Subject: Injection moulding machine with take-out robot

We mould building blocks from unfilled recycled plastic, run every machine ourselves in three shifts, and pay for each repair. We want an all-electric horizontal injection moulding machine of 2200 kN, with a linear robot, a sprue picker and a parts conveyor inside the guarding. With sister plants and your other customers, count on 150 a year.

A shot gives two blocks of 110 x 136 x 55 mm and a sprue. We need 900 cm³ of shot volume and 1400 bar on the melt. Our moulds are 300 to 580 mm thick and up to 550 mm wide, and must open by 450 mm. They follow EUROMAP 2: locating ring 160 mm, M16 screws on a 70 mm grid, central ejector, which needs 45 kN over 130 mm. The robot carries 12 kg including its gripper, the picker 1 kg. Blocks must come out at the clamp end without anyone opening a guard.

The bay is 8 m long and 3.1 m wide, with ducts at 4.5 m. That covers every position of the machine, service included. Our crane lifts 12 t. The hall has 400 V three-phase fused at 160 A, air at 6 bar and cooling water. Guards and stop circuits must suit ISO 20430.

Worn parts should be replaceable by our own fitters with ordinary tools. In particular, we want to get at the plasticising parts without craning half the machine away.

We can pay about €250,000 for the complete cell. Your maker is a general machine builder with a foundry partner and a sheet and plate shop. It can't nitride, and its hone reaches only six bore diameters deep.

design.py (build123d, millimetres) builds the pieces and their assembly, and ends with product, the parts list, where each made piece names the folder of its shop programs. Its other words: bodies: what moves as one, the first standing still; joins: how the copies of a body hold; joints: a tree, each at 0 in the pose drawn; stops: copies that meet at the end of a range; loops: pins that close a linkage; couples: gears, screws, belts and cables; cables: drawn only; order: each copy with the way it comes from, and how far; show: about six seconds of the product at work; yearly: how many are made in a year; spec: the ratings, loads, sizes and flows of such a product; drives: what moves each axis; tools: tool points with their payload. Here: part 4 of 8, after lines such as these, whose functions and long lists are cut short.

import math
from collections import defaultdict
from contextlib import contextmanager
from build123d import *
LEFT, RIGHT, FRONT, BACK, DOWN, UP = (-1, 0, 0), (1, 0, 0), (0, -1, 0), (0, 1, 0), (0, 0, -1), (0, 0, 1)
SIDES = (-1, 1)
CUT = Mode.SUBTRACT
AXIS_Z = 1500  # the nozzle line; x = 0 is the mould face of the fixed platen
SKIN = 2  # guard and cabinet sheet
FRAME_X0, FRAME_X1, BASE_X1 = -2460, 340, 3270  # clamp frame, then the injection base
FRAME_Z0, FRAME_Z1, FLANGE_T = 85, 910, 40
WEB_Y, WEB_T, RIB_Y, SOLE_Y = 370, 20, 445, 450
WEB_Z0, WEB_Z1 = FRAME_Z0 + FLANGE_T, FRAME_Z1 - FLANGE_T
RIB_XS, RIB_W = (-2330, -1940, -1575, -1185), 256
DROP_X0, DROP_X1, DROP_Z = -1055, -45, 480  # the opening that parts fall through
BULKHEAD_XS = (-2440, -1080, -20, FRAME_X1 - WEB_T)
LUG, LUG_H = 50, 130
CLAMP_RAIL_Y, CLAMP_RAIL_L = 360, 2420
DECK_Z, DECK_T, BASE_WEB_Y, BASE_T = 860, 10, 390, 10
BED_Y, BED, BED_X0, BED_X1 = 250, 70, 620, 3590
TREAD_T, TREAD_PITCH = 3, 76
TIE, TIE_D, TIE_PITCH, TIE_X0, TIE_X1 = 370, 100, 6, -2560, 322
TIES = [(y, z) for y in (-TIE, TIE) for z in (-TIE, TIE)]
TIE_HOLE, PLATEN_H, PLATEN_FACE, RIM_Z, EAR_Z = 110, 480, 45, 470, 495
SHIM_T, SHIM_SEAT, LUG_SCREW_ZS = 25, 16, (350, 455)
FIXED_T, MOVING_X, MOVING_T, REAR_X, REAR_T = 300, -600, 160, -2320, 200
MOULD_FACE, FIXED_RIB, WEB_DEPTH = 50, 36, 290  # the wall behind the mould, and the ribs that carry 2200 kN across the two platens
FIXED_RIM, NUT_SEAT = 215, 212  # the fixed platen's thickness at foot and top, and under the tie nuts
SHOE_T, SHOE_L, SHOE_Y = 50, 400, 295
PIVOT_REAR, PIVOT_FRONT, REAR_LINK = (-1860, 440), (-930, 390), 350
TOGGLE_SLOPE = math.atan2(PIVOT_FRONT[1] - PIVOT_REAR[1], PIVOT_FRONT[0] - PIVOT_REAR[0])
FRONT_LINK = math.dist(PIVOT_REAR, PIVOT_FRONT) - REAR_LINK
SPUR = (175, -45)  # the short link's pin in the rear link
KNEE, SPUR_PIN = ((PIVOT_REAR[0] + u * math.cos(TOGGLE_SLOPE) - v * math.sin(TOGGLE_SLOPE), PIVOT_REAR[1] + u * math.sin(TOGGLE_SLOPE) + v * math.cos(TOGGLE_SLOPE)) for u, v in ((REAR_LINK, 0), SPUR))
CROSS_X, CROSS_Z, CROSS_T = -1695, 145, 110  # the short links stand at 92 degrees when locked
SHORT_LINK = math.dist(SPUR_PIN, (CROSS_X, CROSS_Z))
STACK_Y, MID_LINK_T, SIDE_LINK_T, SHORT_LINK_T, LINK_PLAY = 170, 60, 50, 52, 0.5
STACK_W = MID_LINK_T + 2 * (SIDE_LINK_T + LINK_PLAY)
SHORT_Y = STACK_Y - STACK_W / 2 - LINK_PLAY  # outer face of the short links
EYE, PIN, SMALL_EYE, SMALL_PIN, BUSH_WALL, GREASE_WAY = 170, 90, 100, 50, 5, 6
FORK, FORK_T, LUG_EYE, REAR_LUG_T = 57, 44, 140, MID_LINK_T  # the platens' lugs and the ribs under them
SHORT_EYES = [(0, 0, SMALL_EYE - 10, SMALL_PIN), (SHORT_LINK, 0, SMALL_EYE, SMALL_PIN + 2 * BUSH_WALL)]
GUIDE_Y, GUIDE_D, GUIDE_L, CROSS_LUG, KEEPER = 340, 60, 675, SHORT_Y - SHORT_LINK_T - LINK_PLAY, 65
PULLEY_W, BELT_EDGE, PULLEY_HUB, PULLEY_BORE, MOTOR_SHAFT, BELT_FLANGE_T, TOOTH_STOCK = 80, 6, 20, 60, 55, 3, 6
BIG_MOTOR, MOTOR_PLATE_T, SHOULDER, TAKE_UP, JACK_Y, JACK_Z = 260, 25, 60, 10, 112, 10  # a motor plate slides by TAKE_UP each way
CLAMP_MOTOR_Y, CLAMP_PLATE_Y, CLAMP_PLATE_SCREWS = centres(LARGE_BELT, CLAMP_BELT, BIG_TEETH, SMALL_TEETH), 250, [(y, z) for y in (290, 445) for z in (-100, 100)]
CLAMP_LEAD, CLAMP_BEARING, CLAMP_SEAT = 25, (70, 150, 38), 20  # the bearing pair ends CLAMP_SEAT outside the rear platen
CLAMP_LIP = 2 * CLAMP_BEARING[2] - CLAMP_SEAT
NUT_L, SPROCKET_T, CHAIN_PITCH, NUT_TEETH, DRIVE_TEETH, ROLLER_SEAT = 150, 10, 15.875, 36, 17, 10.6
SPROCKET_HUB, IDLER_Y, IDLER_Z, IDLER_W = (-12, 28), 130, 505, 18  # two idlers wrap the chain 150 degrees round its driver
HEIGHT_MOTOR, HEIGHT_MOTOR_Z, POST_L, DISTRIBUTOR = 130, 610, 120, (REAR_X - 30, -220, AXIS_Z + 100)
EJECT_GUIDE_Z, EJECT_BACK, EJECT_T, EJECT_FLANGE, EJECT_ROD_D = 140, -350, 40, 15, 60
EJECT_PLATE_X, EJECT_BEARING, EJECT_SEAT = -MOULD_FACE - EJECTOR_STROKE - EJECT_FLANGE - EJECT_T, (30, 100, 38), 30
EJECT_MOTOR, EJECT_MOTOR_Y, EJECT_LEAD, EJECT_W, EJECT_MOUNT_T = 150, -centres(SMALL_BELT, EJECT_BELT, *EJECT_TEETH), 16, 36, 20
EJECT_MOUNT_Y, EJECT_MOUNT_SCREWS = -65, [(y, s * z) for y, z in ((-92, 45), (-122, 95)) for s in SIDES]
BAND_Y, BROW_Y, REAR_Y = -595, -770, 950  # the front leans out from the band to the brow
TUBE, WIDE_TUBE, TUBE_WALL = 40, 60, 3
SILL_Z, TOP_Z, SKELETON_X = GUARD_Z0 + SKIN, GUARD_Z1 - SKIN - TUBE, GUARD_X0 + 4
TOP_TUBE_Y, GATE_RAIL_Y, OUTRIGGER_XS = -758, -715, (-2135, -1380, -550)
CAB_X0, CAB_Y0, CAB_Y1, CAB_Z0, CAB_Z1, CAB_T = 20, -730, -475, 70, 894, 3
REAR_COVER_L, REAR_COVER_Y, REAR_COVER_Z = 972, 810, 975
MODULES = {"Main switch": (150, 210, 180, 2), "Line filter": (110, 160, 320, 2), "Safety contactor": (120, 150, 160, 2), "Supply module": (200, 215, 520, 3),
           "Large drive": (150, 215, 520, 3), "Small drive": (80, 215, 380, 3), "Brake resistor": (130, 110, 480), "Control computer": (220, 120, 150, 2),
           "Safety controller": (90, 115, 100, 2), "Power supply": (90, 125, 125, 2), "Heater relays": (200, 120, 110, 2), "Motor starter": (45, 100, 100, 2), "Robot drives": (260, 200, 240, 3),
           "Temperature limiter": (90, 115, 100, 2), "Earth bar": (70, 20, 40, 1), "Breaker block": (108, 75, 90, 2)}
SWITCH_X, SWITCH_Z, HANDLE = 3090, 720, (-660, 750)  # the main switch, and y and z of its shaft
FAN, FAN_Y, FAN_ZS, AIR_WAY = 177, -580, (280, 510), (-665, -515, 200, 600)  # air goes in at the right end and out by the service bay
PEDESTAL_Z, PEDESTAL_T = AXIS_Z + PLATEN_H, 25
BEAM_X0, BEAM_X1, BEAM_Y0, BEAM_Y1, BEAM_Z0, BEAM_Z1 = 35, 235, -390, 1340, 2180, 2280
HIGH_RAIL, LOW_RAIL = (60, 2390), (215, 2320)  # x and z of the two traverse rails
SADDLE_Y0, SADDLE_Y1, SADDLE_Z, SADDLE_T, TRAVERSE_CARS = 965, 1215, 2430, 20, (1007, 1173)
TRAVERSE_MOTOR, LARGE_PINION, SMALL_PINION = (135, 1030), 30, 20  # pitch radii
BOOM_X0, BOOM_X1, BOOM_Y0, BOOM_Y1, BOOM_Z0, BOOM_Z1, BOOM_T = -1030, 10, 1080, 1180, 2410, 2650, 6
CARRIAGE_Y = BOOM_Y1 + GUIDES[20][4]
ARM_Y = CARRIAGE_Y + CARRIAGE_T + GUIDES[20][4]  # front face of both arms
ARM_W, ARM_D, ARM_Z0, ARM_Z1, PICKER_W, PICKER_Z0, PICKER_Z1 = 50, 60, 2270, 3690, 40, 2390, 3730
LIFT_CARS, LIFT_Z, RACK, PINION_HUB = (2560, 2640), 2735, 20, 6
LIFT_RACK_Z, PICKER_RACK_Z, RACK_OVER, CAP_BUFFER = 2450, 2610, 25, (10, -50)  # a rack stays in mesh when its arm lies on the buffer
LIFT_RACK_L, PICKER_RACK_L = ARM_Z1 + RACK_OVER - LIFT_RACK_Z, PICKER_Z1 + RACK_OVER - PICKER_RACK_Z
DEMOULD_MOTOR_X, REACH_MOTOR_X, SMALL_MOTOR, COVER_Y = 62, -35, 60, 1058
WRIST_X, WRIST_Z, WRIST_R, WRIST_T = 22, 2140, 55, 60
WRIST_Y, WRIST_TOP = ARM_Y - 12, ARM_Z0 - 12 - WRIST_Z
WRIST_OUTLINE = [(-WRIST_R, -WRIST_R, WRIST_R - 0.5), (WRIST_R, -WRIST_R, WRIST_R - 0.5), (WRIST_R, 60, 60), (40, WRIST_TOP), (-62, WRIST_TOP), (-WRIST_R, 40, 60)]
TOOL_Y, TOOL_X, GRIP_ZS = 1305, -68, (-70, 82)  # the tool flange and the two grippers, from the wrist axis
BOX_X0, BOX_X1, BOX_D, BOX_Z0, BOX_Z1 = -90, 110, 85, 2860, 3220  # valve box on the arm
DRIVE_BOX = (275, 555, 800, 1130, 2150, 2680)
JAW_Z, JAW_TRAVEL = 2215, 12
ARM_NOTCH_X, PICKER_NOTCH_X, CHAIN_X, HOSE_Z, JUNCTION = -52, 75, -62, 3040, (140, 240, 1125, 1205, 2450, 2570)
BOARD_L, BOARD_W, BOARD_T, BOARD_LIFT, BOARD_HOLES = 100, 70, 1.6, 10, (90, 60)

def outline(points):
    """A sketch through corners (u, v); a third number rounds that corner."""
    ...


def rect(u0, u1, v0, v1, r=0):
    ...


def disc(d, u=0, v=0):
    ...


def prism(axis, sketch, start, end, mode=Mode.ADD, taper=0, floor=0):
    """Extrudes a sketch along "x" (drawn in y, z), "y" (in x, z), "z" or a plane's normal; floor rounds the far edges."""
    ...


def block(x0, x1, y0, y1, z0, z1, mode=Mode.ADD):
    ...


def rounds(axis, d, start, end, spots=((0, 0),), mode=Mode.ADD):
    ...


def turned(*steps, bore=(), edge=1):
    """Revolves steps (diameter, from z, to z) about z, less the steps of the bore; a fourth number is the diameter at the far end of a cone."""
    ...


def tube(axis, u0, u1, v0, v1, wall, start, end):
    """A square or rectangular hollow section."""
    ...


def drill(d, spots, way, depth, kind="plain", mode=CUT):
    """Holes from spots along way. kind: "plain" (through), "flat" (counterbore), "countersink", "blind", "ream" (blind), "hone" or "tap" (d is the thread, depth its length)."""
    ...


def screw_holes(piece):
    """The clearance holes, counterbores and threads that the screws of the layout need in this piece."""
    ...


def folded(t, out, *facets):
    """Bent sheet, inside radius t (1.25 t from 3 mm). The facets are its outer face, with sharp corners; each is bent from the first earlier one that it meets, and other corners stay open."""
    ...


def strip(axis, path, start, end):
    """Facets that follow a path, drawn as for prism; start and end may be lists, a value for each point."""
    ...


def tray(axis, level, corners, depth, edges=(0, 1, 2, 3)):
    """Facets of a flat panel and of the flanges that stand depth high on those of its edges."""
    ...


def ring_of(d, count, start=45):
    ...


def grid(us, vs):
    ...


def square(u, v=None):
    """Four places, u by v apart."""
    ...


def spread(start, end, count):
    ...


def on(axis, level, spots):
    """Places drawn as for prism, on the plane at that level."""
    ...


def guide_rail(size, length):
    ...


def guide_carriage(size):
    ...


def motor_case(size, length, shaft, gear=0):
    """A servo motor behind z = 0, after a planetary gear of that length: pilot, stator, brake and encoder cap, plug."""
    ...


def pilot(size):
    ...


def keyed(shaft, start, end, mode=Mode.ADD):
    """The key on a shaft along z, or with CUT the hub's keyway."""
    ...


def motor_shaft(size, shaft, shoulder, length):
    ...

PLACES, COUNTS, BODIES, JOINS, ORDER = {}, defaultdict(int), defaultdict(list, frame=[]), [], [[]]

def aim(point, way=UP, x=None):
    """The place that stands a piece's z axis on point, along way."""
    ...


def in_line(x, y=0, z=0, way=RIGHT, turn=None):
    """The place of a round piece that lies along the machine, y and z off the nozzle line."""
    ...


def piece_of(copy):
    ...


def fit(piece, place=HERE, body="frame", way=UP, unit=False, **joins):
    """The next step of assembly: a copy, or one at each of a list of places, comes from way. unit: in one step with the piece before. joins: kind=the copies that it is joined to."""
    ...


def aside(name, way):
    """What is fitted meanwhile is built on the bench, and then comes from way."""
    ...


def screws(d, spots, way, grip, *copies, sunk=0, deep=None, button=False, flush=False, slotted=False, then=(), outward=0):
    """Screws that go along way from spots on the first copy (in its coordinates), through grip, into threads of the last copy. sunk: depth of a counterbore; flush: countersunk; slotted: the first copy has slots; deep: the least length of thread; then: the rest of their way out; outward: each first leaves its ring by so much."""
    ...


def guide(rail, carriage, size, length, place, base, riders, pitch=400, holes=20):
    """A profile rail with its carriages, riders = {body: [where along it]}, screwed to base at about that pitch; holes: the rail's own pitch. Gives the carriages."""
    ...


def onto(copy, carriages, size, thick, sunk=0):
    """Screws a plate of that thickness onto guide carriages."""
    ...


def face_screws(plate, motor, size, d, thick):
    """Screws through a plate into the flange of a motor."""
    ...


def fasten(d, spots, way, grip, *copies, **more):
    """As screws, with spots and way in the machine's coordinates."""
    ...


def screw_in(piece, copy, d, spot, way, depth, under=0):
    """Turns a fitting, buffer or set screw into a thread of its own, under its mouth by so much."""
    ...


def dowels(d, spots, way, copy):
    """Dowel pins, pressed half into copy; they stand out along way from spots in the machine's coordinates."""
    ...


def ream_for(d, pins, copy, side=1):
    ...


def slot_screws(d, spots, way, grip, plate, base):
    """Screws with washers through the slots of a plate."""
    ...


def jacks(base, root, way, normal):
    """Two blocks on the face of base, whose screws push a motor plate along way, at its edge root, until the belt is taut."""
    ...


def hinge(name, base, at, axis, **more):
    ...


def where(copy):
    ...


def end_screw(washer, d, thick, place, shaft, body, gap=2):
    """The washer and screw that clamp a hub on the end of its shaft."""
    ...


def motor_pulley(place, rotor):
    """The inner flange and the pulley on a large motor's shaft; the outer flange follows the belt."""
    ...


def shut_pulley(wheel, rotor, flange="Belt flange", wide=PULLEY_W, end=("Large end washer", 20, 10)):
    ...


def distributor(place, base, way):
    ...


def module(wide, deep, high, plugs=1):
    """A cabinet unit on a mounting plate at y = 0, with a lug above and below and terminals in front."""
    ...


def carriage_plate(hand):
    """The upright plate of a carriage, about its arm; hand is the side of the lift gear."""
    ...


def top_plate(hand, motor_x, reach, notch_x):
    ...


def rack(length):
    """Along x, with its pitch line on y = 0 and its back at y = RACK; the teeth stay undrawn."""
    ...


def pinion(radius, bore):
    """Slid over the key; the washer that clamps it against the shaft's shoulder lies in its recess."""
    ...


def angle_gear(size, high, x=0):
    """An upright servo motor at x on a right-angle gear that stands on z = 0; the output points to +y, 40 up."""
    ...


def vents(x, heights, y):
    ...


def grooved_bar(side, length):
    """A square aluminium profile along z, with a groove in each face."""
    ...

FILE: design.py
def make_rear_cover():
    with BuildPart() as part:
        facets = strip("x", [(400, DECK_Z + SKIN), (455, DECK_Z + SKIN), (455, REAR_COVER_Z), (REAR_COVER_Y, REAR_COVER_Z), (REAR_COVER_Y, CAB_Z0), (REAR_COVER_Y - 40, CAB_Z0)], 1, REAR_COVER_L - 1)
        folded(SKIN, BACK, facets[3], facets[2], facets[1], facets[0], facets[4])
        screw_holes("Rear cover")
    return part.part


def make_rear_cover_end():
    with BuildPart() as part:
        prism("x", rect(457, REAR_COVER_Y - SKIN, CAB_Z0 + SKIN, REAR_COVER_Z - SKIN, 3), 0, SKIN)
        prism("x", rect(515, 675, 680, 735, 15), 0, SKIN, CUT)  # cables
    return part.part


def make_main_switch_plate():
    with BuildPart() as part:
        prism("z", rect(-45, 45, -45, 45, 6), 0, 12)
        rounds("z", 12.2, 0, 12, mode=CUT)
        screw_holes("Main switch plate")
    return part.part


def make_main_switch_handle():
    """With the extension shaft that turns the disconnector."""
    with BuildPart() as part:
        prism("z", rect(-10, 10, -42, 42, 6), 12.1, 45)
        rounds("z", 12, SWITCH_X + MODULES["Main switch"][0] / 2 - 30 - BASE_X1, 12.1)
    return part.part


def make_main_switch():
    with BuildPart() as part:
        module(*MODULES["Main switch"])
        rounds("x", 12.2, 43, 75, [(HANDLE[0] - CAB_Y1 + CAB_T, HANDLE[1] - SWITCH_Z)], CUT)  # the socket of its side drive
        screw_holes("Main switch")
    return part.part


def make_line_filter():
    with BuildPart() as part:
        module(*MODULES["Line filter"])
        screw_holes("Line filter")
    return part.part


def make_safety_contactor():
    with BuildPart() as part:
        module(*MODULES["Safety contactor"])
        screw_holes("Safety contactor")
    return part.part


def make_supply_module():
    with BuildPart() as part:
        module(*MODULES["Supply module"])
        screw_holes("Supply module")
    return part.part


def make_large_drive():
    with BuildPart() as part:
        module(*MODULES["Large drive"])
        screw_holes("Large drive")
    return part.part


def make_small_drive():
    with BuildPart() as part:
        module(*MODULES["Small drive"])
        screw_holes("Small drive")
    return part.part


def make_brake_resistor():
    with BuildPart() as part:
        module(*MODULES["Brake resistor"])
        screw_holes("Brake resistor")
    return part.part


def make_control_computer():
    with BuildPart() as part:
        module(*MODULES["Control computer"])
        screw_holes("Control computer")
    return part.part


def make_safety_controller():
    with BuildPart() as part:
        module(*MODULES["Safety controller"])
        screw_holes("Safety controller")
    return part.part


def make_power_supply():
    with BuildPart() as part:
        module(*MODULES["Power supply"])
        screw_holes("Power supply")
    return part.part


def make_heater_relays():
    with BuildPart() as part:
        module(*MODULES["Heater relays"])
        screw_holes("Heater relays")
    return part.part


def make_motor_starter():
    with BuildPart() as part:
        module(*MODULES["Motor starter"])
        screw_holes("Motor starter")
    return part.part


def make_temperature_limiter():
    with BuildPart() as part:
        module(*MODULES["Temperature limiter"])
        screw_holes("Temperature limiter")
    return part.part


def make_earth_bar():
    with BuildPart() as part:
        module(*MODULES["Earth bar"])
        screw_holes("Earth bar")
    return part.part


def make_breaker_block():
    with BuildPart() as part:
        module(*MODULES["Breaker block"])
        screw_holes("Breaker block")
    return part.part


def make_filter_fan():
    with BuildPart() as part:
        block(-FAN / 2 - 13, FAN / 2 + 13, -FAN / 2 - 15, FAN / 2 + 15, 0, 6)
        prism("z", Sketch([outline(rect(10 - FAN / 2, FAN / 2 - 10, v - 5, v + 5)) for v in spread(20 - FAN / 2, FAN / 2 - 20, 9)]), 0, 6, CUT)
        prism("z", rect(0.5 - FAN / 2, FAN / 2 - 0.5, 0.5 - FAN / 2, FAN / 2 - 0.5, 4), -90, 0)
        rounds("z", FAN - 12, -90, 0, mode=CUT)
        screw_holes("Filter fan")
    return part.part


def make_water_manifold():
    """Flow regulators for the feed throat and the mould"""
    with BuildPart() as part:
        block(-130, 130, 0, 50, -30, 30)
        rounds("z", 36, 30, 170, grid(spread(-100, 100, 5), [25]))
        screw_holes("Water manifold")
    return part.part


def make_air_unit():
    with BuildPart() as part:
        block(0, 60, -40, 40, -60, 60)
        rounds("z", 50, -150, -60, [(30, 0)])
        screw_holes("Air unit")
    return part.part


def make_grease_pump():
    with BuildPart() as part:
        block(-10, 0, -60, 200, 270, 700)
        prism("z", rect(-185, -10, -50, 190, 25), 330, 560)
        rounds("z", 90, 560, 660, [(-95, 70)])
        screw_holes("Grease pump")
    return part.part


def make_pump_guard():
    with BuildPart() as part:
        with BuildLine() as path:
            FilletPolyline((10, -130), (-180, -130), (-180, 130), (10, 130), radius=20)
        sweep(Plane((10, -130, 0), z_dir=LEFT).location * disc(6), path.wire())
    return part.part


def make_grease_distributor():
    with BuildPart() as part:
        block(0, 30, -50, 50, -20, 20)
        add([Solid.make_cylinder(6, 16, Plane((15, y, 20))) for y in (-36, -12, 12, 36)])
        screw_holes("Grease distributor")
    return part.part


# ======================================================================== robot


def make_pedestal_plate():
    with BuildPart() as part:
        prism("z", rect(0, 250, -260, 260, 15), 0, PEDESTAL_T)
        screw_holes("Pedestal plate")
    return part.part


def make_pedestal():
    with BuildPart() as part:
        tube("z", 55, 215, -150, 150, 8, PEDESTAL_Z + PEDESTAL_T, BEAM_Z0)
    return part.part


def make_beam():
    with BuildPart() as part:
        tube("y", BEAM_X0, BEAM_X1, BEAM_Z0, BEAM_Z1, 6, BEAM_Y0, BEAM_Y1)
    return part.part


def make_high_rail_tube():
    with BuildPart() as part:
        tube("y", HIGH_RAIL[0] - 25, HIGH_RAIL[0] + 25, BEAM_Z1, HIGH_RAIL[1], 6, BEAM_Y0, BEAM_Y1)
        screw_holes("High rail tube")
    return part.part


def make_low_rail_bar():
    """Solid, since the boom's moment pulls this rail up."""
    with BuildPart() as part:
        block(LOW_RAIL[0] - 20, LOW_RAIL[0] + 20, BEAM_Y0, BEAM_Y1, BEAM_Z1, LOW_RAIL[1])
        screw_holes("Low rail bar")
    return part.part


def make_beam_end():
    with BuildPart() as part:
        prism("y", [(30, BEAM_Z0), (240, BEAM_Z0), (240, 2342, 6), (205, 2342, 6), (205, BEAM_Z1 - 8, 8), (88, BEAM_Z1 - 8, 8), (88, 2420, 6), (30, 2420, 6)], 0, 10)
        prism("y", rect(102, 140, 2198, 2226, 5), 0, 10, CUT)
        screw_holes("Beam end")
    return part.part


def make_traverse_rail():
    with BuildPart() as part:
        guide_rail(25, BEAM_Y1 - BEAM_Y0 - 30)
        screw_holes("Traverse rail")
    return part.part


def make_traverse_carriage():
    with BuildPart() as part:
        guide_carriage(25)
        screw_holes("Traverse carriage")
    return part.part


def make_traverse_rack():
    with BuildPart() as part:
        rack(1560)
        screw_holes("Traverse rack")
    return part.part


def make_traverse_pinion():
    with BuildPart() as part:
        pinion(LARGE_PINION, 20)
    return part.part


def make_saddle_spacer():
    with BuildPart() as part:
        block(-42, 42, -24, 24, 0, HIGH_RAIL[1] - LOW_RAIL[1])
        screw_holes("Saddle spacer")
    return part.part


def make_traverse_saddle():
    with BuildPart() as part:
        prism("z", [(30, SADDLE_Y0), (253, SADDLE_Y0, 5), (253, SADDLE_Y1), (30, SADDLE_Y1)], 0, SADDLE_T)
        rounds("z", pilot(100) + 0.5, 0, SADDLE_T, [TRAVERSE_MOTOR], CUT)
        screw_holes("Traverse saddle")
    return part.part


def make_boom_root():
    with BuildPart() as part:
        prism("x", rect(BOOM_Y0 - 20, SADDLE_Y1, BOOM_Z0 - 10, BOOM_Z1 + 10, 8), BOOM_X1, 30)
        prism("x", rect(BOOM_Y0 + 28, BOOM_Y0 + 88, 2458, 2520, 12), BOOM_X1, 30, CUT)  # cables
    return part.part


def make_boom_gusset():
    with BuildPart() as part:
        prism("y", [(30, 0), (200, 0), (200, 15), (45, 200), (30, 200)], 0, 10)
    return part.part


def make_boom():
    with BuildPart() as part:
        facets = strip("x", [(BOOM_Y0, BOOM_Z0), (BOOM_Y1, BOOM_Z0), (BOOM_Y1, BOOM_Z1), (BOOM_Y0, BOOM_Z1)], BOOM_X0, BOOM_X1)
        folded(BOOM_T, BACK, facets[1], facets[0], facets[2])
        for x0, x1, z0, z1 in ((-900, -800, 2578, 2572), (-770, -670, 2572, 2562), (-632, -572, 2556, 2546)):
            prism("y", [(x0, 2478, 10), (x1, 2478, 10), (x1, z1, 10), (x0, z0, 10)], BOOM_Y1 - BOOM_T, BOOM_Y1, CUT)
        screw_holes("Boom")
    return part.part


def make_boom_end():
    """Carries the buffers that stop the arm's carriage."""
    with BuildPart() as part:
        prism("x", rect(BOOM_Y1 - BOOM_T, CARRIAGE_Y + 22, BOOM_Z0 + 20, BOOM_Z1 - 20, 5), BOOM_X0 - 10, BOOM_X0)
        screw_holes("Boom end")
    return part.part


def make_pinion_washer():
    with BuildPart() as part:
        rounds("z", 28, 0, 2)
        screw_holes("Pinion washer")
    return part.part


def make_arm_buffer():
    with BuildPart() as part:
        turned((8, -10, 0), (30, 0, 40), edge=0.5)
    return part.part


def make_traverse_motor_case():
    with BuildPart() as part:
        motor_case(100, 275, 20, 80)
        screw_holes("Traverse motor case")
    return part.part


def make_traverse_motor_shaft():
    with BuildPart() as part:
        motor_shaft(100, 20, 68 - PINION_HUB, RACK - 0.5)
        screw_holes("Traverse motor shaft")
    return part.part


def make_boom_rail():
    with BuildPart() as part:
        guide_rail(20, 1030)
        screw_holes("Boom rail")
    return part.part


def make_boom_carriage():
    with BuildPart() as part:
        guide_carriage(20)
        screw_holes("Boom carriage")
    return part.part


def make_boom_rack():
    with BuildPart() as part:
        rack(900)
        screw_holes("Boom rack")
    return part.part


def make_boom_pinion():
    with BuildPart() as part:
        pinion(SMALL_PINION, 16)
    return part.part


def make_demould_motor_case():
    with BuildPart() as part:
        motor_case(SMALL_MOTOR, 190, 16, 55)
        screw_holes("Demould motor case")
    return part.part


def make_demould_motor_shaft():
    with BuildPart() as part:
        motor_shaft(SMALL_MOTOR, 16, 23 - PINION_HUB, RACK - 0.5)
        screw_holes("Demould motor shaft")
    return part.part


def make_reach_motor_case():
    with BuildPart() as part:
        motor_case(SMALL_MOTOR, 185, 16, 55)
        screw_holes("Reach motor case")
    return part.part


def make_reach_motor_shaft():
    with BuildPart() as part:
        motor_shaft(SMALL_MOTOR, 16, 23 - PINION_HUB, RACK - 0.5)
        screw_holes("Reach motor shaft")
    return part.part


def make_arm_carriage_plate():
    with BuildPart() as part:
        carriage_plate(-1)
        screw_holes("Arm carriage plate")
    return part.part


def make_picker_carriage_plate():
    with BuildPart() as part:
        carriage_plate(1)
        screw_holes("Picker carriage plate")
    return part.part


def make_arm_top_plate():
    with BuildPart() as part:
        top_plate(-1, DEMOULD_MOTOR_X, 200, ARM_NOTCH_X)
        screw_holes("Arm top plate")
    return part.part


def make_picker_top_plate():
    with BuildPart() as part:
        top_plate(1, REACH_MOTOR_X, 140, PICKER_NOTCH_X)
        screw_holes("Picker top plate")
    return part.part


def make_lift_motor_case():
    with BuildPart() as part:
        angle_gear(80, 290, -80)
        screw_holes("Lift motor case")
    return part.part


def make_lift_motor_shaft():
    with BuildPart() as part:
        shoulder = 55 - PINION_HUB
        turned((24, 20.1, shoulder), (16, shoulder, shoulder + RACK - 0.5), edge=0.5)
        keyed(16, shoulder + 1, shoulder + RACK - 1.5)
        screw_holes("Lift motor shaft")
    return part.part


def make_picker_motor_case():
    with BuildPart() as part:
        angle_gear(SMALL_MOTOR, 360)
        screw_holes("Picker motor case")
    return part.part


def make_picker_motor_shaft():
    with BuildPart() as part:
        shoulder = 55 - PINION_HUB
        turned((24, 20.1, shoulder), (16, shoulder, shoulder + RACK - 0.5), edge=0.5)
        keyed(16, shoulder + 1, shoulder + RACK - 1.5)
        screw_holes("Picker motor shaft")
    return part.part


def make_lift_rack():
    with BuildPart() as part:
        rack(LIFT_RACK_L)
        screw_holes("Lift rack")
    return part.part


def make_lift_pinion():
    with BuildPart() as part:
        pinion(30, 16)
    return part.part


def make_picker_rack():
    with BuildPart() as part:
        rack(PICKER_RACK_L)
        screw_holes("Picker rack")
    return part.part


def make_picker_pinion():
    with BuildPart() as part:
        pinion(35, 16)
    return part.part


def make_arm():
    with BuildPart() as part:
        tube("z", -ARM_W / 2, ARM_W / 2, 0, ARM_D, 5, ARM_Z0, ARM_Z1)
        drill(20, [(0, ARM_D, HOSE_Z)], FRONT, 6)
        screw_holes("Arm")
    return part.part


def make_picker_arm():
    with BuildPart() as part:
        tube("z", -PICKER_W / 2, PICKER_W / 2, 0, ARM_D, 4, PICKER_Z0, PICKER_Z1)
        screw_holes("Picker arm")
    return part.part


def make_arm_rail():
    with BuildPart() as part:
        guide_rail(20, 1400)
        screw_holes("Arm rail")
    return part.part


def make_arm_carriage():
    with BuildPart() as part:
        guide_carriage(20)
        screw_holes("Arm carriage")
    return part.part


def make_picker_rail():
    with BuildPart() as part:
        guide_rail(20, 1240)
        screw_holes("Picker rail")
    return part.part


def make_picker_carriage():
    with BuildPart() as part:
        guide_carriage(20)
        screw_holes("Picker carriage")
    return part.part


def make_arm_cap():
    """The buffer under its nose stops the arm on the carriage's top plate."""
    with BuildPart() as part:
        block(-ARM_W / 2, ARM_W / 2, CAP_BUFFER[1] - 16, ARM_D, 0, 12)
        rounds("z", 20, 0, 12, [(0, ARM_D / 2)], CUT)
        screw_holes("Arm cap")
    return part.part


def make_picker_cap():
    with BuildPart() as part:
        block(-PICKER_W / 2, PICKER_W / 2, CAP_BUFFER[1] - 16, ARM_D, 0, 12)
        rounds("z", 16, 0, 12, [(0, ARM_D / 2)], CUT)
        screw_holes("Picker cap")
    return part.part


def make_arm_foot():
    with BuildPart() as part:
        block(-40, 62, -12, ARM_D, -12, 0)
        rounds("z", 20, -12, 0, [(0, ARM_D / 2)], CUT)
        screw_holes("Arm foot")
    return part.part


def make_wrist_housing():
    with BuildPart() as part:
        prism("y", WRIST_OUTLINE, 0, WRIST_T)
        rounds("y", 80.2, 0, 50, mode=CUT)
        rounds("y", 56, 0, WRIST_T, mode=CUT)
        drill(16, [(-WRIST_X, ARM_Y + ARM_D / 2 - WRIST_Y, WRIST_TOP)], DOWN, WRIST_TOP - 15)  # hoses
        screw_holes("Wrist housing")
    return part.part


def make_wrist_actuator():
    with BuildPart() as part:
        turned((80, 0, 50))
        rounds("z", 30.2, 10, 50, mode=CUT)
        screw_holes("Wrist actuator")
    return part.part


def make_wrist_flange():
    with BuildPart() as part:
        turned((30, 10.1, 50.5), (54, 50.5, WRIST_T + 2), edge=0.5)
        screw_holes("Wrist flange")
    return part.part


def make_wrist_ring():
    with BuildPart() as part:
        rounds("z", 84, 0, 3)
        rounds("z", 58, 0, 3, mode=CUT)
    return part.part


def make_wrist_cover():
    with BuildPart() as part:
        prism("z", [(-52, -52, 51.5), (52, -52, 51.5), (52, 60, 30), (35, 100, 10), (-52, 100, 10)], 0, 3)
        screw_holes("Wrist cover")
    return part.part


def make_tool_lever():
    with BuildPart() as part:
        prism("y", [(TOOL_X, -36), (36, -36, 35), (36, 36, 35), (TOOL_X, 36)], 0, 15)
        screw_holes("Tool lever")
    return part.part


def make_tool_flange():
    """Four M6 on a rectangle of 40 by 60 take the gripper."""
    with BuildPart() as part:
        prism("x", rect(-40, 40, -45, 45, 5), -10, 0)
        screw_holes("Tool flange")
    return part.part


def make_gripper_plate():
    with BuildPart() as part:
        prism("x", rect(-40, 40, -135, 148, 5), -10, 0)
        prism("x", Sketch([outline(rect(-7, 7, z - 12, z + 12, 6.9)) for z in (-112, 125)]), -10, 0, CUT)
        screw_holes("Gripper plate")
    return part.part


def make_gripper_bar():
    with BuildPart() as part:
        grooved_bar(45, 105)
        screw_holes("Gripper bar")
    return part.part


def make_cup_plate():
    with BuildPart() as part:
        prism("x", rect(-45, 45, -62, 62, 8), -15, 0)
        screw_holes("Cup plate")
    return part.part


def make_suction_cup():
    with BuildPart() as part:
        turned((8, -10, 0), (18, 0, 6), (18, 6, 11, 34), (34, 11, 15, 22), (22, 15, 22, 40), edge=0)
    return part.part


def make_moulded_block():
    with BuildPart() as part:
        prism("x", rect(-55, 55, -68, 68, 8), -55, 0)
        prism("x", Sketch([outline(rect(-43, 43, z - 25, z + 25, 6)) for z in (-31, 31)]), -55, -10, CUT)
    return part.part


def make_valve_box():
    with BuildPart() as part:
        folded(SKIN, FRONT, *tray("y", 0, rect(BOX_X0, BOX_X1, BOX_Z0, BOX_Z1), BOX_D))
        rounds("z", 30, BOX_Z1 - SKIN, BOX_Z1, [(CHAIN_X, 45)], CUT)
        rounds("z", 20, BOX_Z0, BOX_Z0 + SKIN, [(0, 30)], CUT)
        rounds("y", 20, 0, SKIN, [(0, HOSE_Z)], CUT)
        screw_holes("Valve box")
    return part.part


def make_valve_box_lid():
    with BuildPart() as part:
        facets = strip("z", [(BOX_X0 - SKIN, BOX_D - 28), (BOX_X0 - SKIN, BOX_D + 4), (BOX_X1 + SKIN, BOX_D + 4), (BOX_X1 + SKIN, BOX_D - 28)], BOX_Z0, BOX_Z1)
        folded(SKIN, BACK, facets[1], facets[0], facets[2])
        screw_holes("Valve box lid")
    return part.part


def make_valve_terminal():
    with BuildPart() as part:
        block(-70, 70, 0, 55, -45, 45)
        screw_holes("Valve terminal")
    return part.part


def make_junction_box():
    with BuildPart() as part:
        block(*JUNCTION)
        screw_holes("Junction box")
    return part.part


def make_jaw_stem():
    with BuildPart() as part:
        rounds("z", 20, 0, PICKER_Z0 - 12 - JAW_Z)
        drill(10, [(0, 0, 0)], UP, 15, "tap")
    return part.part


def make_picker_foot():
    with BuildPart() as part:
        block(-PICKER_W / 2, PICKER_W / 2, 0, ARM_D, -12, 0)
    return part.part


def make_sprue_gripper():
    with BuildPart() as part:
        block(-16, 16, -13, 13, -55, 0)
        block(-16, -10, -8, 8, -90, -55)
        block(-14.1, 16, -5.1, 5.1, -50, -39.9, CUT)
        block(-10, 16, -3.1, 3.1, -55, -50, CUT)
        rounds("z", 10, 0, 12)
    return part.part


def make_sprue_jaw():
    with BuildPart() as part:
        block(-2, 10, -5, 5, -49.9, -40)
        block(JAW_TRAVEL - 10, 8, -3, 3, -90, -49.9)
    return part.part

def make_arm_cover():
    with BuildPart() as part:
        face = [(-105, 2395), (99, 2395), (99, 2775), (-202, 2755), (-202, 2640), (-105, 2555)]
        folded(SKIN, FRONT, on("y", COVER_Y, face), on("x", 99, [(COVER_Y, 2674), (COVER_Y, 2775), (ARM_Y - 35, 2775), (ARM_Y - 35, 2674)]), on("x", -202, [(COVER_Y, 2674), (COVER_Y, 2755), (ARM_Y, 2755), (ARM_Y, 2674)]))
        vents(0, (2450, 2510, 2570, 2630), COVER_Y)
        screw_holes("Arm cover")
    return part.part


def make_arm_cover_band():
    with BuildPart() as part:
        y = COVER_Y - SKIN
        folded(SKIN, FRONT, on("y", y, [(-204, 2660), (-60, 2692), (99, 2712), (99, 2760), (-60, 2745), (-204, 2712)]), on("x", -204, [(y, 2660), (y, 2712), (ARM_Y, 2740), (ARM_Y, 2690)]))
    return part.part


def make_picker_cover():
    with BuildPart() as part:
        folded(SKIN, FRONT, on("y", COVER_Y, [(-10, 2405), (142, 2405), (142, 2775), (-10, 2775)]), on("x", 142, [(COVER_Y, 2674), (COVER_Y, 2775), (ARM_Y, 2775), (ARM_Y, 2674)]))
        screw_holes("Picker cover")
    return part.part


def make_saddle_cover():
    with BuildPart() as part:
        y = SADDLE_Y0 - SKIN
        face = [(34, SADDLE_Z), (255, SADDLE_Z), (255, 2700), (215, 2745), (82, 2745), (82, 2650), (34, 2560)]
        folded(SKIN, FRONT, on("y", y, face), *strip("y", [(255, SADDLE_Z), (255, 2700)], y, SADDLE_Y1), *strip("y", [(82, 2745), (215, 2745)], y, SADDLE_Y1))
        vents(150, (2500, 2560), y)
        screw_holes("Saddle cover")
    return part.part


def make_saddle_band():
    with BuildPart() as part:
        y = SADDLE_Y0 - 2 * SKIN
        folded(SKIN, FRONT, on("y", y, [(76, 2680), (253, 2635), (253, 2685), (76, 2730)]), on("x", 76, [(y, 2680), (y, 2730), (SADDLE_Y1 - 20, 2740), (SADDLE_Y1 - 20, 2690)]))
    return part.part


def make_drive_box_bracket():
    with BuildPart() as part:
        block(BEAM_X1, DRIVE_BOX[0], -25, 25, BEAM_Z0 + 15, BEAM_Z1 - 15)
        screw_holes("Drive box bracket")
    return part.part


def make_drive_box():
    with BuildPart() as part:
        x0, x1, y0, y1, z0, z1 = DRIVE_BOX
        folded(SKIN, LEFT, *tray("x", x0, rect(y0, y1, z0, z1), x1 - x0))
        prism("y", rect(370, 480, 2190, 2320, 15), y1 - SKIN, y1, CUT)  # cables
        screw_holes("Drive box")
    return part.part


def make_drive_box_door():
    with BuildPart() as part:
        x0, x1, y0, y1, z0, z1 = DRIVE_BOX
        folded(SKIN, RIGHT, *tray("x", x1 + 12, rect(y0 - SKIN, y1 + SKIN, z0, z1 - 3), -36, (1, 3)))
        screw_holes("Drive box door")
    return part.part


def make_drive_box_trim():
    with BuildPart() as part:
        x0, x1, y0, y1, z0, z1 = DRIVE_BOX
        y = y0 - 2 * SKIN
        folded(SKIN, UP, on("z", z1 + SKIN, [(x1 - 95, y), (x1 + 10, y), (x1 + 10, y1), (x1 - 95, y1)]), on("y", y, [(x1 - 95, z1 + SKIN), (x1 + 10, z1 + SKIN), (x1 + 10, z1 - 90), (x1 - 95, z1 - 20)]))
    return part.part


def make_robot_drives():
    with BuildPart() as part:
        module(*MODULES["Robot drives"])
        screw_holes("Robot drives")
    return part.part


# ======================================================================== electrics


def make_io_board():
    """Four outputs of 24 V and two inputs on the RS-485 bus"""
    with BuildPart() as part:
        prism("z", rect(-BOARD_L / 2, BOARD_L / 2, -BOARD_W / 2, BOARD_W / 2), 0, BOARD_T)
        screw_holes("IO board")
    return part.part


def make_board_spacer():
    with BuildPart() as part:
        rounds("z", 6, 0, BOARD_LIFT)
        screw_holes("Board spacer")
    return part.part


# ======================================================================== layout, in the order of assembly
JOINTS, COUPLES, LOOPS, DRIVES, STOPS = [], [], [], [], []

# ---- clamp frame, MAG welded
soles = fit("Frame sole", [Pos(0, s * (SOLE_Y - 75), FRAME_Z0) for s in SIDES])
bulkheads = fit("Frame bulkhead", [Pos(x, 0, 0) for x in BULKHEAD_XS], weld=soles)
webs, caps, frame_ribs = {}, {}, {}
for s, sole in zip(SIDES, soles):
    webs[s] = fit("Frame web", Pos(0, s * (WEB_Y + WEB_T / 2), 0), weld=[sole, *bulkheads])
    caps[s] = fit("Frame cap", Pos(0, s * (WEB_Y + 20), WEB_Z1), weld=webs[s])
    frame_ribs[s] = fit("Frame rib", [Pos(x, s * (WEB_Y + WEB_T), 0) * Rot(0, 0, 90 + 90 * s) for x in RIB_XS], way=(0, s, 0), weld=[webs[s], sole])
    fit("Frame post", Pos(DROP_X1, s * (RIB_Y + WEB_Y + WEB_T) / 2, 0), way=(0, s, 0), weld=webs[s])
    FEET = [(FRAME_X0 - LUG / 2, s * 400), (-1100, s * (SOLE_Y + LUG / 2)), (-15, s * (SOLE_Y + LUG / 2))]
    fit("Foot lug", [Pos(x, y, FRAME_Z0) for x, y in FEET], way=(0, s, 0), weld=sole)

# ---- injection base, MAG welded, bolted to the clamp frame
with aside("injection base", RIGHT):
    base_soles = fit("Base sole", [Pos(0, s * BASE_WEB_Y, 0) for s in SIDES])
    base_walls = fit("Base bulkhead", [Pos(x, 0, 0) for x in (FRAME_X1, 1800, BASE_X1 - BASE_T)], weld=base_soles)
    base_webs = {s: fit("Base web", Pos(0, s * (BASE_WEB_Y + BASE_T / 2), 0), weld=[sole, *base_walls]) for s, sole in zip(SIDES, base_soles)}
    for s, sole in zip(SIDES, base_soles):
        fit("Foot lug", [Pos(x, s * (BASE_WEB_Y - 50 - LUG / 2), FRAME_Z0) for x in (1100, 3090)], weld=sole)
    deck = fit("Deck", weld=list(base_webs.values()))
    beds = fit("Rail bed", [Pos(0, s * BED_Y, DECK_Z) for s in SIDES], weld=deck)
    fit("Rod rest", Pos(680, -BED_Y, DECK_Z + BED), weld=beds[0])
    resistor = fit("Brake resistor", Pos(1730, -BASE_WEB_Y, 480) * Rot(0, 0, 180), way=[(0, 60, 0), (0, 0, -900)])  # outside the cabinet, for its heat
    screws(5, on("y", -3, [(0, s * (MODULES["Brake resistor"][2] / 2 + 11)) for s in SIDES]), BACK, 3, resistor, base_webs[-1], deep=5, then=[(0, 150, 0), (-150, 0, 0), (0, 0, -900)])
screws(16, on("x", BASE_T, grid((-270, 270), (220, 480, 770))), LEFT, BASE_T, base_walls[0], bulkheads[-1])
fit("Levelling foot", [Pos(*where(c)[:2], 0) for c in PLACES if piece_of(c) == "Foot lug"], way=DOWN)
drop_tread = fit("Drop tread", Pos((DROP_X0 + DROP_X1) / 2 - 5, 0, WEB_Z0), way=[(0, -1100, 0)])
for s, sole in zip(SIDES, soles):
    screws(6, on("z", TREAD_T, grid((-468, 468), [s * 420])), DOWN, TREAD_T, drop_tread, sole, button=True)
drop_wall = fit("Drop wall", way=[(0, -150, 0), (0, 0, 900)])
screws(6, on("y", WEB_Y - SKIN, grid(spread(DROP_X0 + 30, DROP_X1 - 30, 3), [DROP_Z + 20]) + [(DROP_X1 + 12, WEB_Z0 + 50)]), BACK, SKIN, drop_wall, webs[1], button=True, then=[(0, -150, 0), (0, 0, 900)])
for rib in frame_ribs[-1][:3]:
    screw_in("Button screw M8x16", rib, 8, (-25, WEB_Y + WEB_T - RIB_Y, 235), BACK, 6)
for s, bed in zip(SIDES, beds):
    apron = fit("Drip apron", Pos(BED_X1 - 155, s * (BED_Y + BED / 2), DECK_Z) * Rot(0, 0, 90 + 90 * s), way=(0, s, 0))
    screws(6, on("y", -3, grid((-110, 110), [40])), BACK, 3, apron, bed, button=True)

# ---- outriggers for the guards
SILL_MID, TOP_MID, SILL_YS = SILL_Z + TUBE / 2, TOP_Z + TUBE / 2, {-1: BAND_Y + SKIN + WIDE_TUBE / 2, 1: REAR_Y - SKIN - WIDE_TUBE / 2}
outriggers = {}
for s, name in ((-1, "Front outrigger"), (1, "Rear outrigger")):
    outriggers[s] = fit(name, [aim((x, s * (WEB_Y + WEB_T), SILL_MID), (0, s, 0)) for x in OUTRIGGER_XS], way=(0, s, 0))
    for x, arm in zip(OUTRIGGER_XS, outriggers[s]):
        fasten(16, [(x, s * WEB_Y, SILL_MID)], (0, s, 0), WEB_T, webs[s], arm, then=[(0, -s * 150, 0), (0, 0, 600)])

# ---- platen rails and shoes
SHOE_XS = {"rear platen": REAR_X + REAR_T / 2, "moving platen": MOVING_X - MOVING_T / 2}
shoes = defaultdict(list)
for s in SIDES:
    cars = guide("Platen rail", "Platen carriage", 45, CLAMP_RAIL_L, Pos(FRAME_X0, s * CLAMP_RAIL_Y, FRAME_Z1), caps[s],
                 {body: [x - FRAME_X0 + k * 125 for k in SIDES] for body, x in SHOE_XS.items()}, 105, 105)
    for k, (body, x) in enumerate(SHOE_XS.items()):
        shoes[body].append(fit("Platen shoe", Pos(x, s * CLAMP_RAIL_Y, AXIS_Z - PLATEN_H - SHOE_T) * Rot(0, 0, 90 - 90 * s), body))
        onto(shoes[body][-1], cars[2 * k:2 * k + 2], 45, SHOE_T, 12)
SHOE_SCREWS = on("z", 0, grid((-50, 50), [SHOE_Y - CLAMP_RAIL_Y]))
shims = {shoe: fit("Platen shim", [PLACES[shoe] * Pos(x, y, SHOE_T) for x, y, _ in SHOE_SCREWS], body) for body in shoes for shoe in shoes[body]}


def stand_on_shoes(body, casting):
    for shoe in shoes[body]:
        for spot, shim in zip(SHOE_SCREWS, shims[shoe]):
            screws(16, [spot], UP, SHOE_T + SHIM_T + 1, shoe, shim, casting, sunk=17, then=[(400, 0, 0), (0, 0, 1500)])


# ---- rear platen, crosshead and clamp drive
rear = fit("Rear platen", Pos(REAR_X, 0, AXIS_Z), "rear platen")
stand_on_shoes("rear platen", rear)


def pivot(point, level, y=0, toward=None):
    """The place of a toggle piece on the upper (1) or lower (-1) toggle: z along its pin, x toward the next pivot."""
    x = (toward[0] - point[0], 0, level * (toward[1] - point[1])) if toward else RIGHT
    return aim((point[0], y, AXIS_Z + level * point[1]), (0, -level, 0), x)


for level, s in square(2):
    pins = dowels(16, [(REAR_X + REAR_T, s * STACK_Y, AXIS_Z + level * round(sum(LUG_SCREW_ZS) / 2))], RIGHT, rear)
    with aside(f"pivot lug {level} {s}", RIGHT):
        lug = fit("Pivot lug", Pos(REAR_X + REAR_T, s * STACK_Y, AXIS_Z) * Rot(90 - 90 * level, 0, 0), "rear platen")
        fit("Toggle bush", pivot(PIVOT_REAR, level, s * STACK_Y), "rear platen", (0, s, 0), press=lug)
    ream_for(16, pins, lug)
    screws(20, [(0, s * STACK_Y, level * z) for z in LUG_SCREW_ZS], RIGHT, REAR_T, rear, lug, sunk=50, deep=30)
for y in (-GUIDE_Y, GUIDE_Y):
    screws(20, [(0, y, 0)], RIGHT, PLATEN_FACE - 12, rear, fit("Crosshead guide", in_line(REAR_X + PLATEN_FACE, y), "rear platen", RIGHT), sunk=21)
short_links = []
with aside("crosshead", RIGHT):
    crosshead = fit("Crosshead", Pos(CROSS_X, 0, AXIS_Z), "crosshead")
    fit("Crosshead bush", [in_line(CROSS_X - CROSS_T / 2, s * GUIDE_Y) for s in SIDES], "crosshead", RIGHT, press=crosshead)
    fit("Spur bush", [pivot((CROSS_X, CROSS_Z), level) for level in SIDES], "crosshead", FRONT, press=crosshead)
    clamp_nut = fit("Clamp nut", in_line(CROSS_X - CROSS_T / 2), "crosshead", LEFT)
    clamp_screw = fit("Clamp screw", in_line(REAR_X), "clamp screw", unit=True)
    screws(12, on("z", -28, ring_of(150, 4, 0) + ring_of(150, 4, 20)), UP, 28, clamp_nut, crosshead)
    for level in SIDES:
        links, body = [], f"{'upper' if level > 0 else 'lower'} short link"
        for s in SIDES:
            with aside(f"short link {level} {s}", (0, s, 0)):
                links.append(fit("Short link", pivot((CROSS_X, CROSS_Z), level, s * (SHORT_Y - SHORT_LINK_T / 2), SPUR_PIN), body))
                fit("Spur bush", PLACES[links[-1]] * Pos(SHORT_LINK, 0, 0), body, BACK, press=links[-1])
        fit("Crosshead pin", pivot((CROSS_X, CROSS_Z), level), body, FRONT, press=links)
        for link in links:
            screw_in("Set screw", link, 10, (0, SHORT_EYES[0][2] / 2, 0), FRONT, 23)
        short_links += links
    cross_distributor = distributor(Pos(CROSS_X + 78, -190, AXIS_Z) * Rot(0, 0, 180), crosshead, RIGHT)
cartridge = fit("Clamp cartridge", in_line(REAR_X, way=LEFT), "rear platen", LEFT)
for x in (CLAMP_LIP, CLAMP_LIP - CLAMP_BEARING[2]):
    fit("Taper bearing cone", in_line(REAR_X + x, way=LEFT), "clamp screw", LEFT, press=clamp_screw)
    fit("Taper bearing cup", in_line(REAR_X + x, way=LEFT), "rear platen", unit=True, press=cartridge)
bearing_cap = fit("Clamp bearing cap", in_line(REAR_X - CLAMP_SEAT - 2, way=LEFT), "rear platen", LEFT)
screws(16, on("z", 20, ring_of(214, 6, 0)), DOWN, CLAMP_SEAT + 22, bearing_cap, cartridge, rear)
distributor(Pos(DISTRIBUTOR), rear, LEFT)
plate = fit("Clamp motor plate", Pos(REAR_X, 0, AXIS_Z), "rear platen", LEFT)
slot_screws(16, on("x", -MOTOR_PLATE_T, CLAMP_PLATE_SCREWS), RIGHT, MOTOR_PLATE_T, plate, rear)
jacks(rear, (REAR_X, CLAMP_PLATE_Y, AXIS_Z), BACK, LEFT)
clamp_stator = fit("Clamp motor stator", in_line(REAR_X, CLAMP_MOTOR_Y, way=LEFT, turn=UP), "rear platen", RIGHT)
clamp_rotor = fit("Clamp motor rotor", in_line(REAR_X, CLAMP_MOTOR_Y, way=LEFT), "clamp rotor", unit=True)
face_screws(plate, clamp_stator, BIG_MOTOR, 16, MOTOR_PLATE_T)
BELT_X = REAR_X - SHOULDER
clamp_pulleys = [motor_pulley(in_line(BELT_X, CLAMP_MOTOR_Y, way=LEFT), clamp_rotor), fit("Large pulley", in_line(BELT_X, way=LEFT), "clamp screw", LEFT)]
end_screw("Large end washer", 20, 10, in_line(BELT_X - PULLEY_W, way=LEFT), clamp_screw, "clamp screw")
clamp_belt = fit("Clamp belt", in_line(BELT_X, way=LEFT), "rear platen", LEFT)
shut_pulley(clamp_pulleys[0], clamp_rotor)


# ---- toggle links
def toggle_pin(point, level, s, body, eyes, seat=None):
    """A pin pressed in from the side. With a seat, its keeper is screwed to it and to the outer eye."""
    pin = fit("Toggle pin", aim((point[0], s * STACK_Y, AXIS_Z + level * point[1]), (0, s, 0)), body, (0, s, 0), press=eyes)
    if seat:
        keeper = fit("Pin keeper", aim((point[0], s * (STACK_Y + STACK_W / 2), AXIS_Z + level * point[1]), (0, s, 0), seat), body, (0, s, 0))
        screws(10, [(0, 0, 6)], DOWN, 6, keeper, pin)
        screws(10, [(KEEPER, 0, 6)], DOWN, 6, keeper, eyes[-1])


front_links = {}
for level, name in ((-1, "lower"), (1, "upper")):
    ALONG = Vector(math.cos(TOGGLE_SLOPE), 0, level * math.sin(TOGGLE_SLOPE))
    pairs = {s: fit("Rear link", [pivot(PIVOT_REAR, level, s * (STACK_Y + k * (STACK_W - SIDE_LINK_T) / 2), KNEE) for k in SIDES], f"{name} rear link", RIGHT) for s in SIDES}
    fit("Spur pin", pivot(SPUR_PIN, level), f"{name} rear link", FRONT, press=pairs[-1] + pairs[1])
    for link in pairs[-1] + pairs[1]:
        screw_in("Set screw", link, 10, (SPUR[0], SPUR[1] - SMALL_EYE / 2, 0), BACK, 28, 5)
    for s in SIDES:
        body = f"{name} {'near' if s < 0 else 'far'} front link"
        with aside(body, RIGHT):
            link = front_links[level, s] = fit("Front link", pivot(KNEE, level, s * STACK_Y, PIVOT_FRONT), body)
            fit("Toggle bush", [PLACES[link] * Pos(x, 0, 0) for x in (0, FRONT_LINK)], body, BACK, press=link)
        toggle_pin(PIVOT_REAR, level, s, f"{name} rear link", pairs[s], ALONG)
        toggle_pin(KNEE, level, s, f"{name} rear link", pairs[s], -ALONG)
        JOINTS.append(hinge(body, f"{name} rear link", where(link), BACK))
        LOOPS.append({"between": [body, "moving platen"], "at": [PIVOT_FRONT[0], s * STACK_Y, AXIS_Z + level * PIVOT_FRONT[1]], "axis": list(BACK)})
    JOINTS += [hinge(f"{name} rear link", "rear platen", pivot(PIVOT_REAR, level).position, BACK), hinge(f"{name} short link", "crosshead", pivot((CROSS_X, CROSS_Z), level).position, BACK)]
    LOOPS.append({"between": [f"{name} short link", f"{name} rear link"], "at": list(pivot(SPUR_PIN, level).position), "axis": list(BACK)})

# ---- moving platen with the ejector
with aside("moving platen", [(0, 0, 18), (600, 0, 0)]):
    moving = fit("Moving platen", Pos(MOVING_X, 0, AXIS_Z), "moving platen")
    BRIDGE_X, PLATE_X = MOVING_X + EJECT_BACK, MOVING_X + EJECT_PLATE_X
    guides = fit("Ejector guide", [in_line(BRIDGE_X, 0, s * EJECT_GUIDE_Z) for s in SIDES], "moving platen", LEFT)
    for s, rod in zip(SIDES, guides):
        screws(16, [(0, 0, s * EJECT_GUIDE_Z)], LEFT, MOULD_FACE - 2, moving, rod, sunk=18)
    with aside("ejector", LEFT):
        ejector = fit("Ejector plate", Pos(PLATE_X, 0, AXIS_Z), "ejector")
        fit("Ejector bush", [in_line(PLATE_X - 30, 0, s * EJECT_GUIDE_Z) for s in SIDES], "ejector", LEFT, press=ejector)
        eject_nut = fit("Ejector nut", in_line(PLATE_X), "ejector", LEFT)
        eject_screw = fit("Ejector screw", in_line(BRIDGE_X), "ejector screw", unit=True)
        eject_rod = fit("Ejector rod", in_line(PLATE_X + EJECT_T), "ejector", RIGHT)
        screws(8, on("z", -15, ring_of(79, 4)), UP, 15 + EJECT_T, eject_nut, ejector, eject_rod)
    eject_pulleys = [fit("Ejector pulley", in_line(BRIDGE_X + 6), "ejector screw", LEFT)]
    eject_belt = fit("Ejector belt", in_line(BRIDGE_X + 6), "moving platen", LEFT)
    with aside("ejector bridge", LEFT):
        bridge = fit("Ejector bridge", Pos(BRIDGE_X, 0, AXIS_Z), "moving platen")
        bearing = fit("Ejector bearing outer", in_line(BRIDGE_X - EJECT_SEAT, way=LEFT), "moving platen", LEFT)
        fit("Ejector bearing inner", in_line(BRIDGE_X - EJECT_SEAT, way=LEFT), "ejector screw", unit=True, press=eject_screw)
        screws(8, on("z", EJECT_BEARING[2], ring_of(80, 8, 22.5)), DOWN, EJECT_BEARING[2], bearing, bridge)
        plate = fit("Ejector motor plate", Pos(BRIDGE_X - EJECT_T, 0, AXIS_Z), "moving platen", LEFT)
        slot_screws(16, on("x", -EJECT_MOUNT_T, EJECT_MOUNT_SCREWS), RIGHT, EJECT_MOUNT_T, plate, bridge)
        jacks(bridge, (BRIDGE_X - EJECT_T, EJECT_MOUNT_Y, AXIS_Z), FRONT, LEFT)
        EJECT_MOTOR_X = BRIDGE_X - EJECT_T - EJECT_MOUNT_T
        eject_stator = fit("Ejector motor stator", in_line(EJECT_MOTOR_X, EJECT_MOTOR_Y, turn=DOWN), "moving platen", LEFT)
        eject_rotor = fit("Ejector motor rotor", in_line(EJECT_MOTOR_X, EJECT_MOTOR_Y), "ejector rotor", unit=True)
        face_screws(plate, eject_stator, EJECT_MOTOR, 10, EJECT_MOUNT_T)
        fit("Ejector belt flange", in_line(BRIDGE_X + 6 - BELT_FLANGE_T, EJECT_MOTOR_Y), "ejector rotor", RIGHT)
        eject_pulleys.insert(0, fit("Ejector motor pulley", in_line(BRIDGE_X + 6, EJECT_MOTOR_Y), "ejector rotor", RIGHT))
        platen_distributor = distributor(aim((BRIDGE_X - EJECT_T / 2, -30, AXIS_Z + 215), LEFT, DOWN), bridge, UP)
    for s, rod in zip(SIDES, guides):
        screws(16, [(-EJECT_T, 0, s * EJECT_GUIDE_Z)], RIGHT, EJECT_T, bridge, rod, sunk=17)
    shut_pulley(eject_pulleys[0], eject_rotor, "Ejector belt flange", EJECT_W, ("Small end washer", 10, 5))
    end_screw("Small end washer", 10, 5, in_line(BRIDGE_X - EJECT_SEAT - EJECT_BEARING[2], way=LEFT), eject_screw, "ejector screw")
stand_on_shoes("moving platen", moving)
for level, s in square(2):
    toggle_pin(PIVOT_FRONT, level, s, "moving platen", [moving])
    screw_in("Set screw", moving, 10, (PIVOT_FRONT[0] - MOVING_X - LUG_EYE / 2, s * (STACK_Y + FORK), level * PIVOT_FRONT[1]), RIGHT, 28, 5)

# ---- fixed platen, tie bars and mould height drive
FOOT_PINS = {s: grid((FIXED_RIM / 2 - 40, FIXED_RIM / 2 + 40), [s * 360]) for s in SIDES}
platen_feet, foot_pins = [], []
for s in SIDES:
    pins = dowels(16, on("z", FRAME_Z1, FOOT_PINS[s]), UP, caps[s])
    platen_feet.append(fit("Platen foot", Pos(0, s * 360, FRAME_Z1) * Rot(0, 0, 90 - 90 * s) * Pos(-FIXED_RIM * (s < 0), 0, 0)))
    ream_for(16, pins, platen_feet[-1])
    foot_pins += dowels(16, on("z", AXIS_Z - PLATEN_H, FOOT_PINS[s]), UP, platen_feet[-1])
fixed = fit("Fixed platen", Pos(0, 0, AXIS_Z))
ream_for(16, foot_pins, fixed)
for s, foot in zip(SIDES, platen_feet):
    screws(20, on("z", 0, grid((45, FIXED_RIM - 45), [-s * 58])), UP, AXIS_Z - PLATEN_H - WEB_Z1, caps[s], foot, fixed, then=[(0, -s * 200, 0)])
tie_bars = fit("Tie bar", [in_line(TIE_X0, y, z) for y, z in TIES], way=LEFT)
height_nuts, nut_sprockets = [], []
for k, (y, z) in enumerate(TIES, 1):
    tie_nut = fit("Tie nut", in_line(NUT_SEAT, y, z), way=[(220, 0, 0), (0, 2 * y, 0)])
    screws(12, on("z", 30, ring_of(160, 4)), DOWN, 30, tie_nut, fixed)
    tie_lock = fit("Tie lock", in_line(TIE_X1, y, z), way=RIGHT)
    for d, r, copy in ((10, 25, tie_bars[k - 1]), (8, 59.5, tie_nut)):
        screws(d, on("z", 6, grid((-r, r), [0])), DOWN, 6, tie_lock, copy)
    height_nuts.append(fit("Height nut", in_line(REAR_X, y, z, LEFT), f"height nut {k}", LEFT))
    screws(10, on("z", 35, ring_of(182, 4)), DOWN, 35, fit("Nut retainer", in_line(REAR_X, y, z, LEFT), "rear platen", LEFT), rear)
    nut_sprockets.append(fit("Nut sprocket", in_line(REAR_X - NUT_L, y, z, LEFT), f"height nut {k}", LEFT))
    screws(8, on("z", SPROCKET_T, ring_of(122, 4)), DOWN, SPROCKET_T, nut_sprockets[-1], height_nuts[-1])
    JOINTS.append(hinge(f"height nut {k}", "rear platen", where(height_nuts[-1]), RIGHT))
    COUPLES.append({"follows": f"height nut {k}", "drive": "mould height", "ratio": 360 / TIE_PITCH, "between": [height_nuts[-1], tie_bars[k - 1]]})
POSTS = grid((-80, 80), (390, 465))
posts = fit("Motor post", [in_line(REAR_X, y, z, LEFT) for y, z in POSTS], "rear platen", LEFT)
plate = fit("Height motor plate", Pos(REAR_X - POST_L - 15, 0, AXIS_Z), "rear platen", LEFT)
for spot, post in zip(POSTS, posts):
    screws(12, on("x", 0, [spot]), RIGHT, POST_L + 15, plate, post, rear)
height_case = fit("Height motor case", in_line(REAR_X - POST_L, 0, HEIGHT_MOTOR_Z, LEFT), "rear platen", RIGHT)
height_shaft = fit("Height motor shaft", in_line(REAR_X - POST_L, 0, HEIGHT_MOTOR_Z, LEFT), "height rotor", unit=True)
face_screws(plate, height_case, HEIGHT_MOTOR, 8, 15)
drive_sprocket = fit("Drive sprocket", in_line(REAR_X - NUT_L, 0, HEIGHT_MOTOR_Z, LEFT), "height rotor", LEFT)
end_screw("Small end washer", 10, 5, in_line(REAR_X - NUT_L - SPROCKET_HUB[1], 0, HEIGHT_MOTOR_Z, LEFT), height_shaft, "height rotor")
idlers = {}
for s, name in ((-1, "near idler"), (1, "far idler")):
    axle = in_line(REAR_X - NUT_L, s * IDLER_Y, IDLER_Z, LEFT)
    fit("Idler hub", axle, "rear platen", LEFT)
    idlers[name] = fit("Idler sprocket", axle, name, unit=True)
    fit("Screw M16x80", axle * Pos(0, 0, IDLER_W - 4), "rear platen", (-85, 0, 0))
    fit("Idler nut", in_line(REAR_X - POST_L, s * IDLER_Y, IDLER_Z), "rear platen", [(45, 0, 0), (0, 0, 300)])
    JOINTS.append(hinge(name, "rear platen", axle.position, RIGHT))
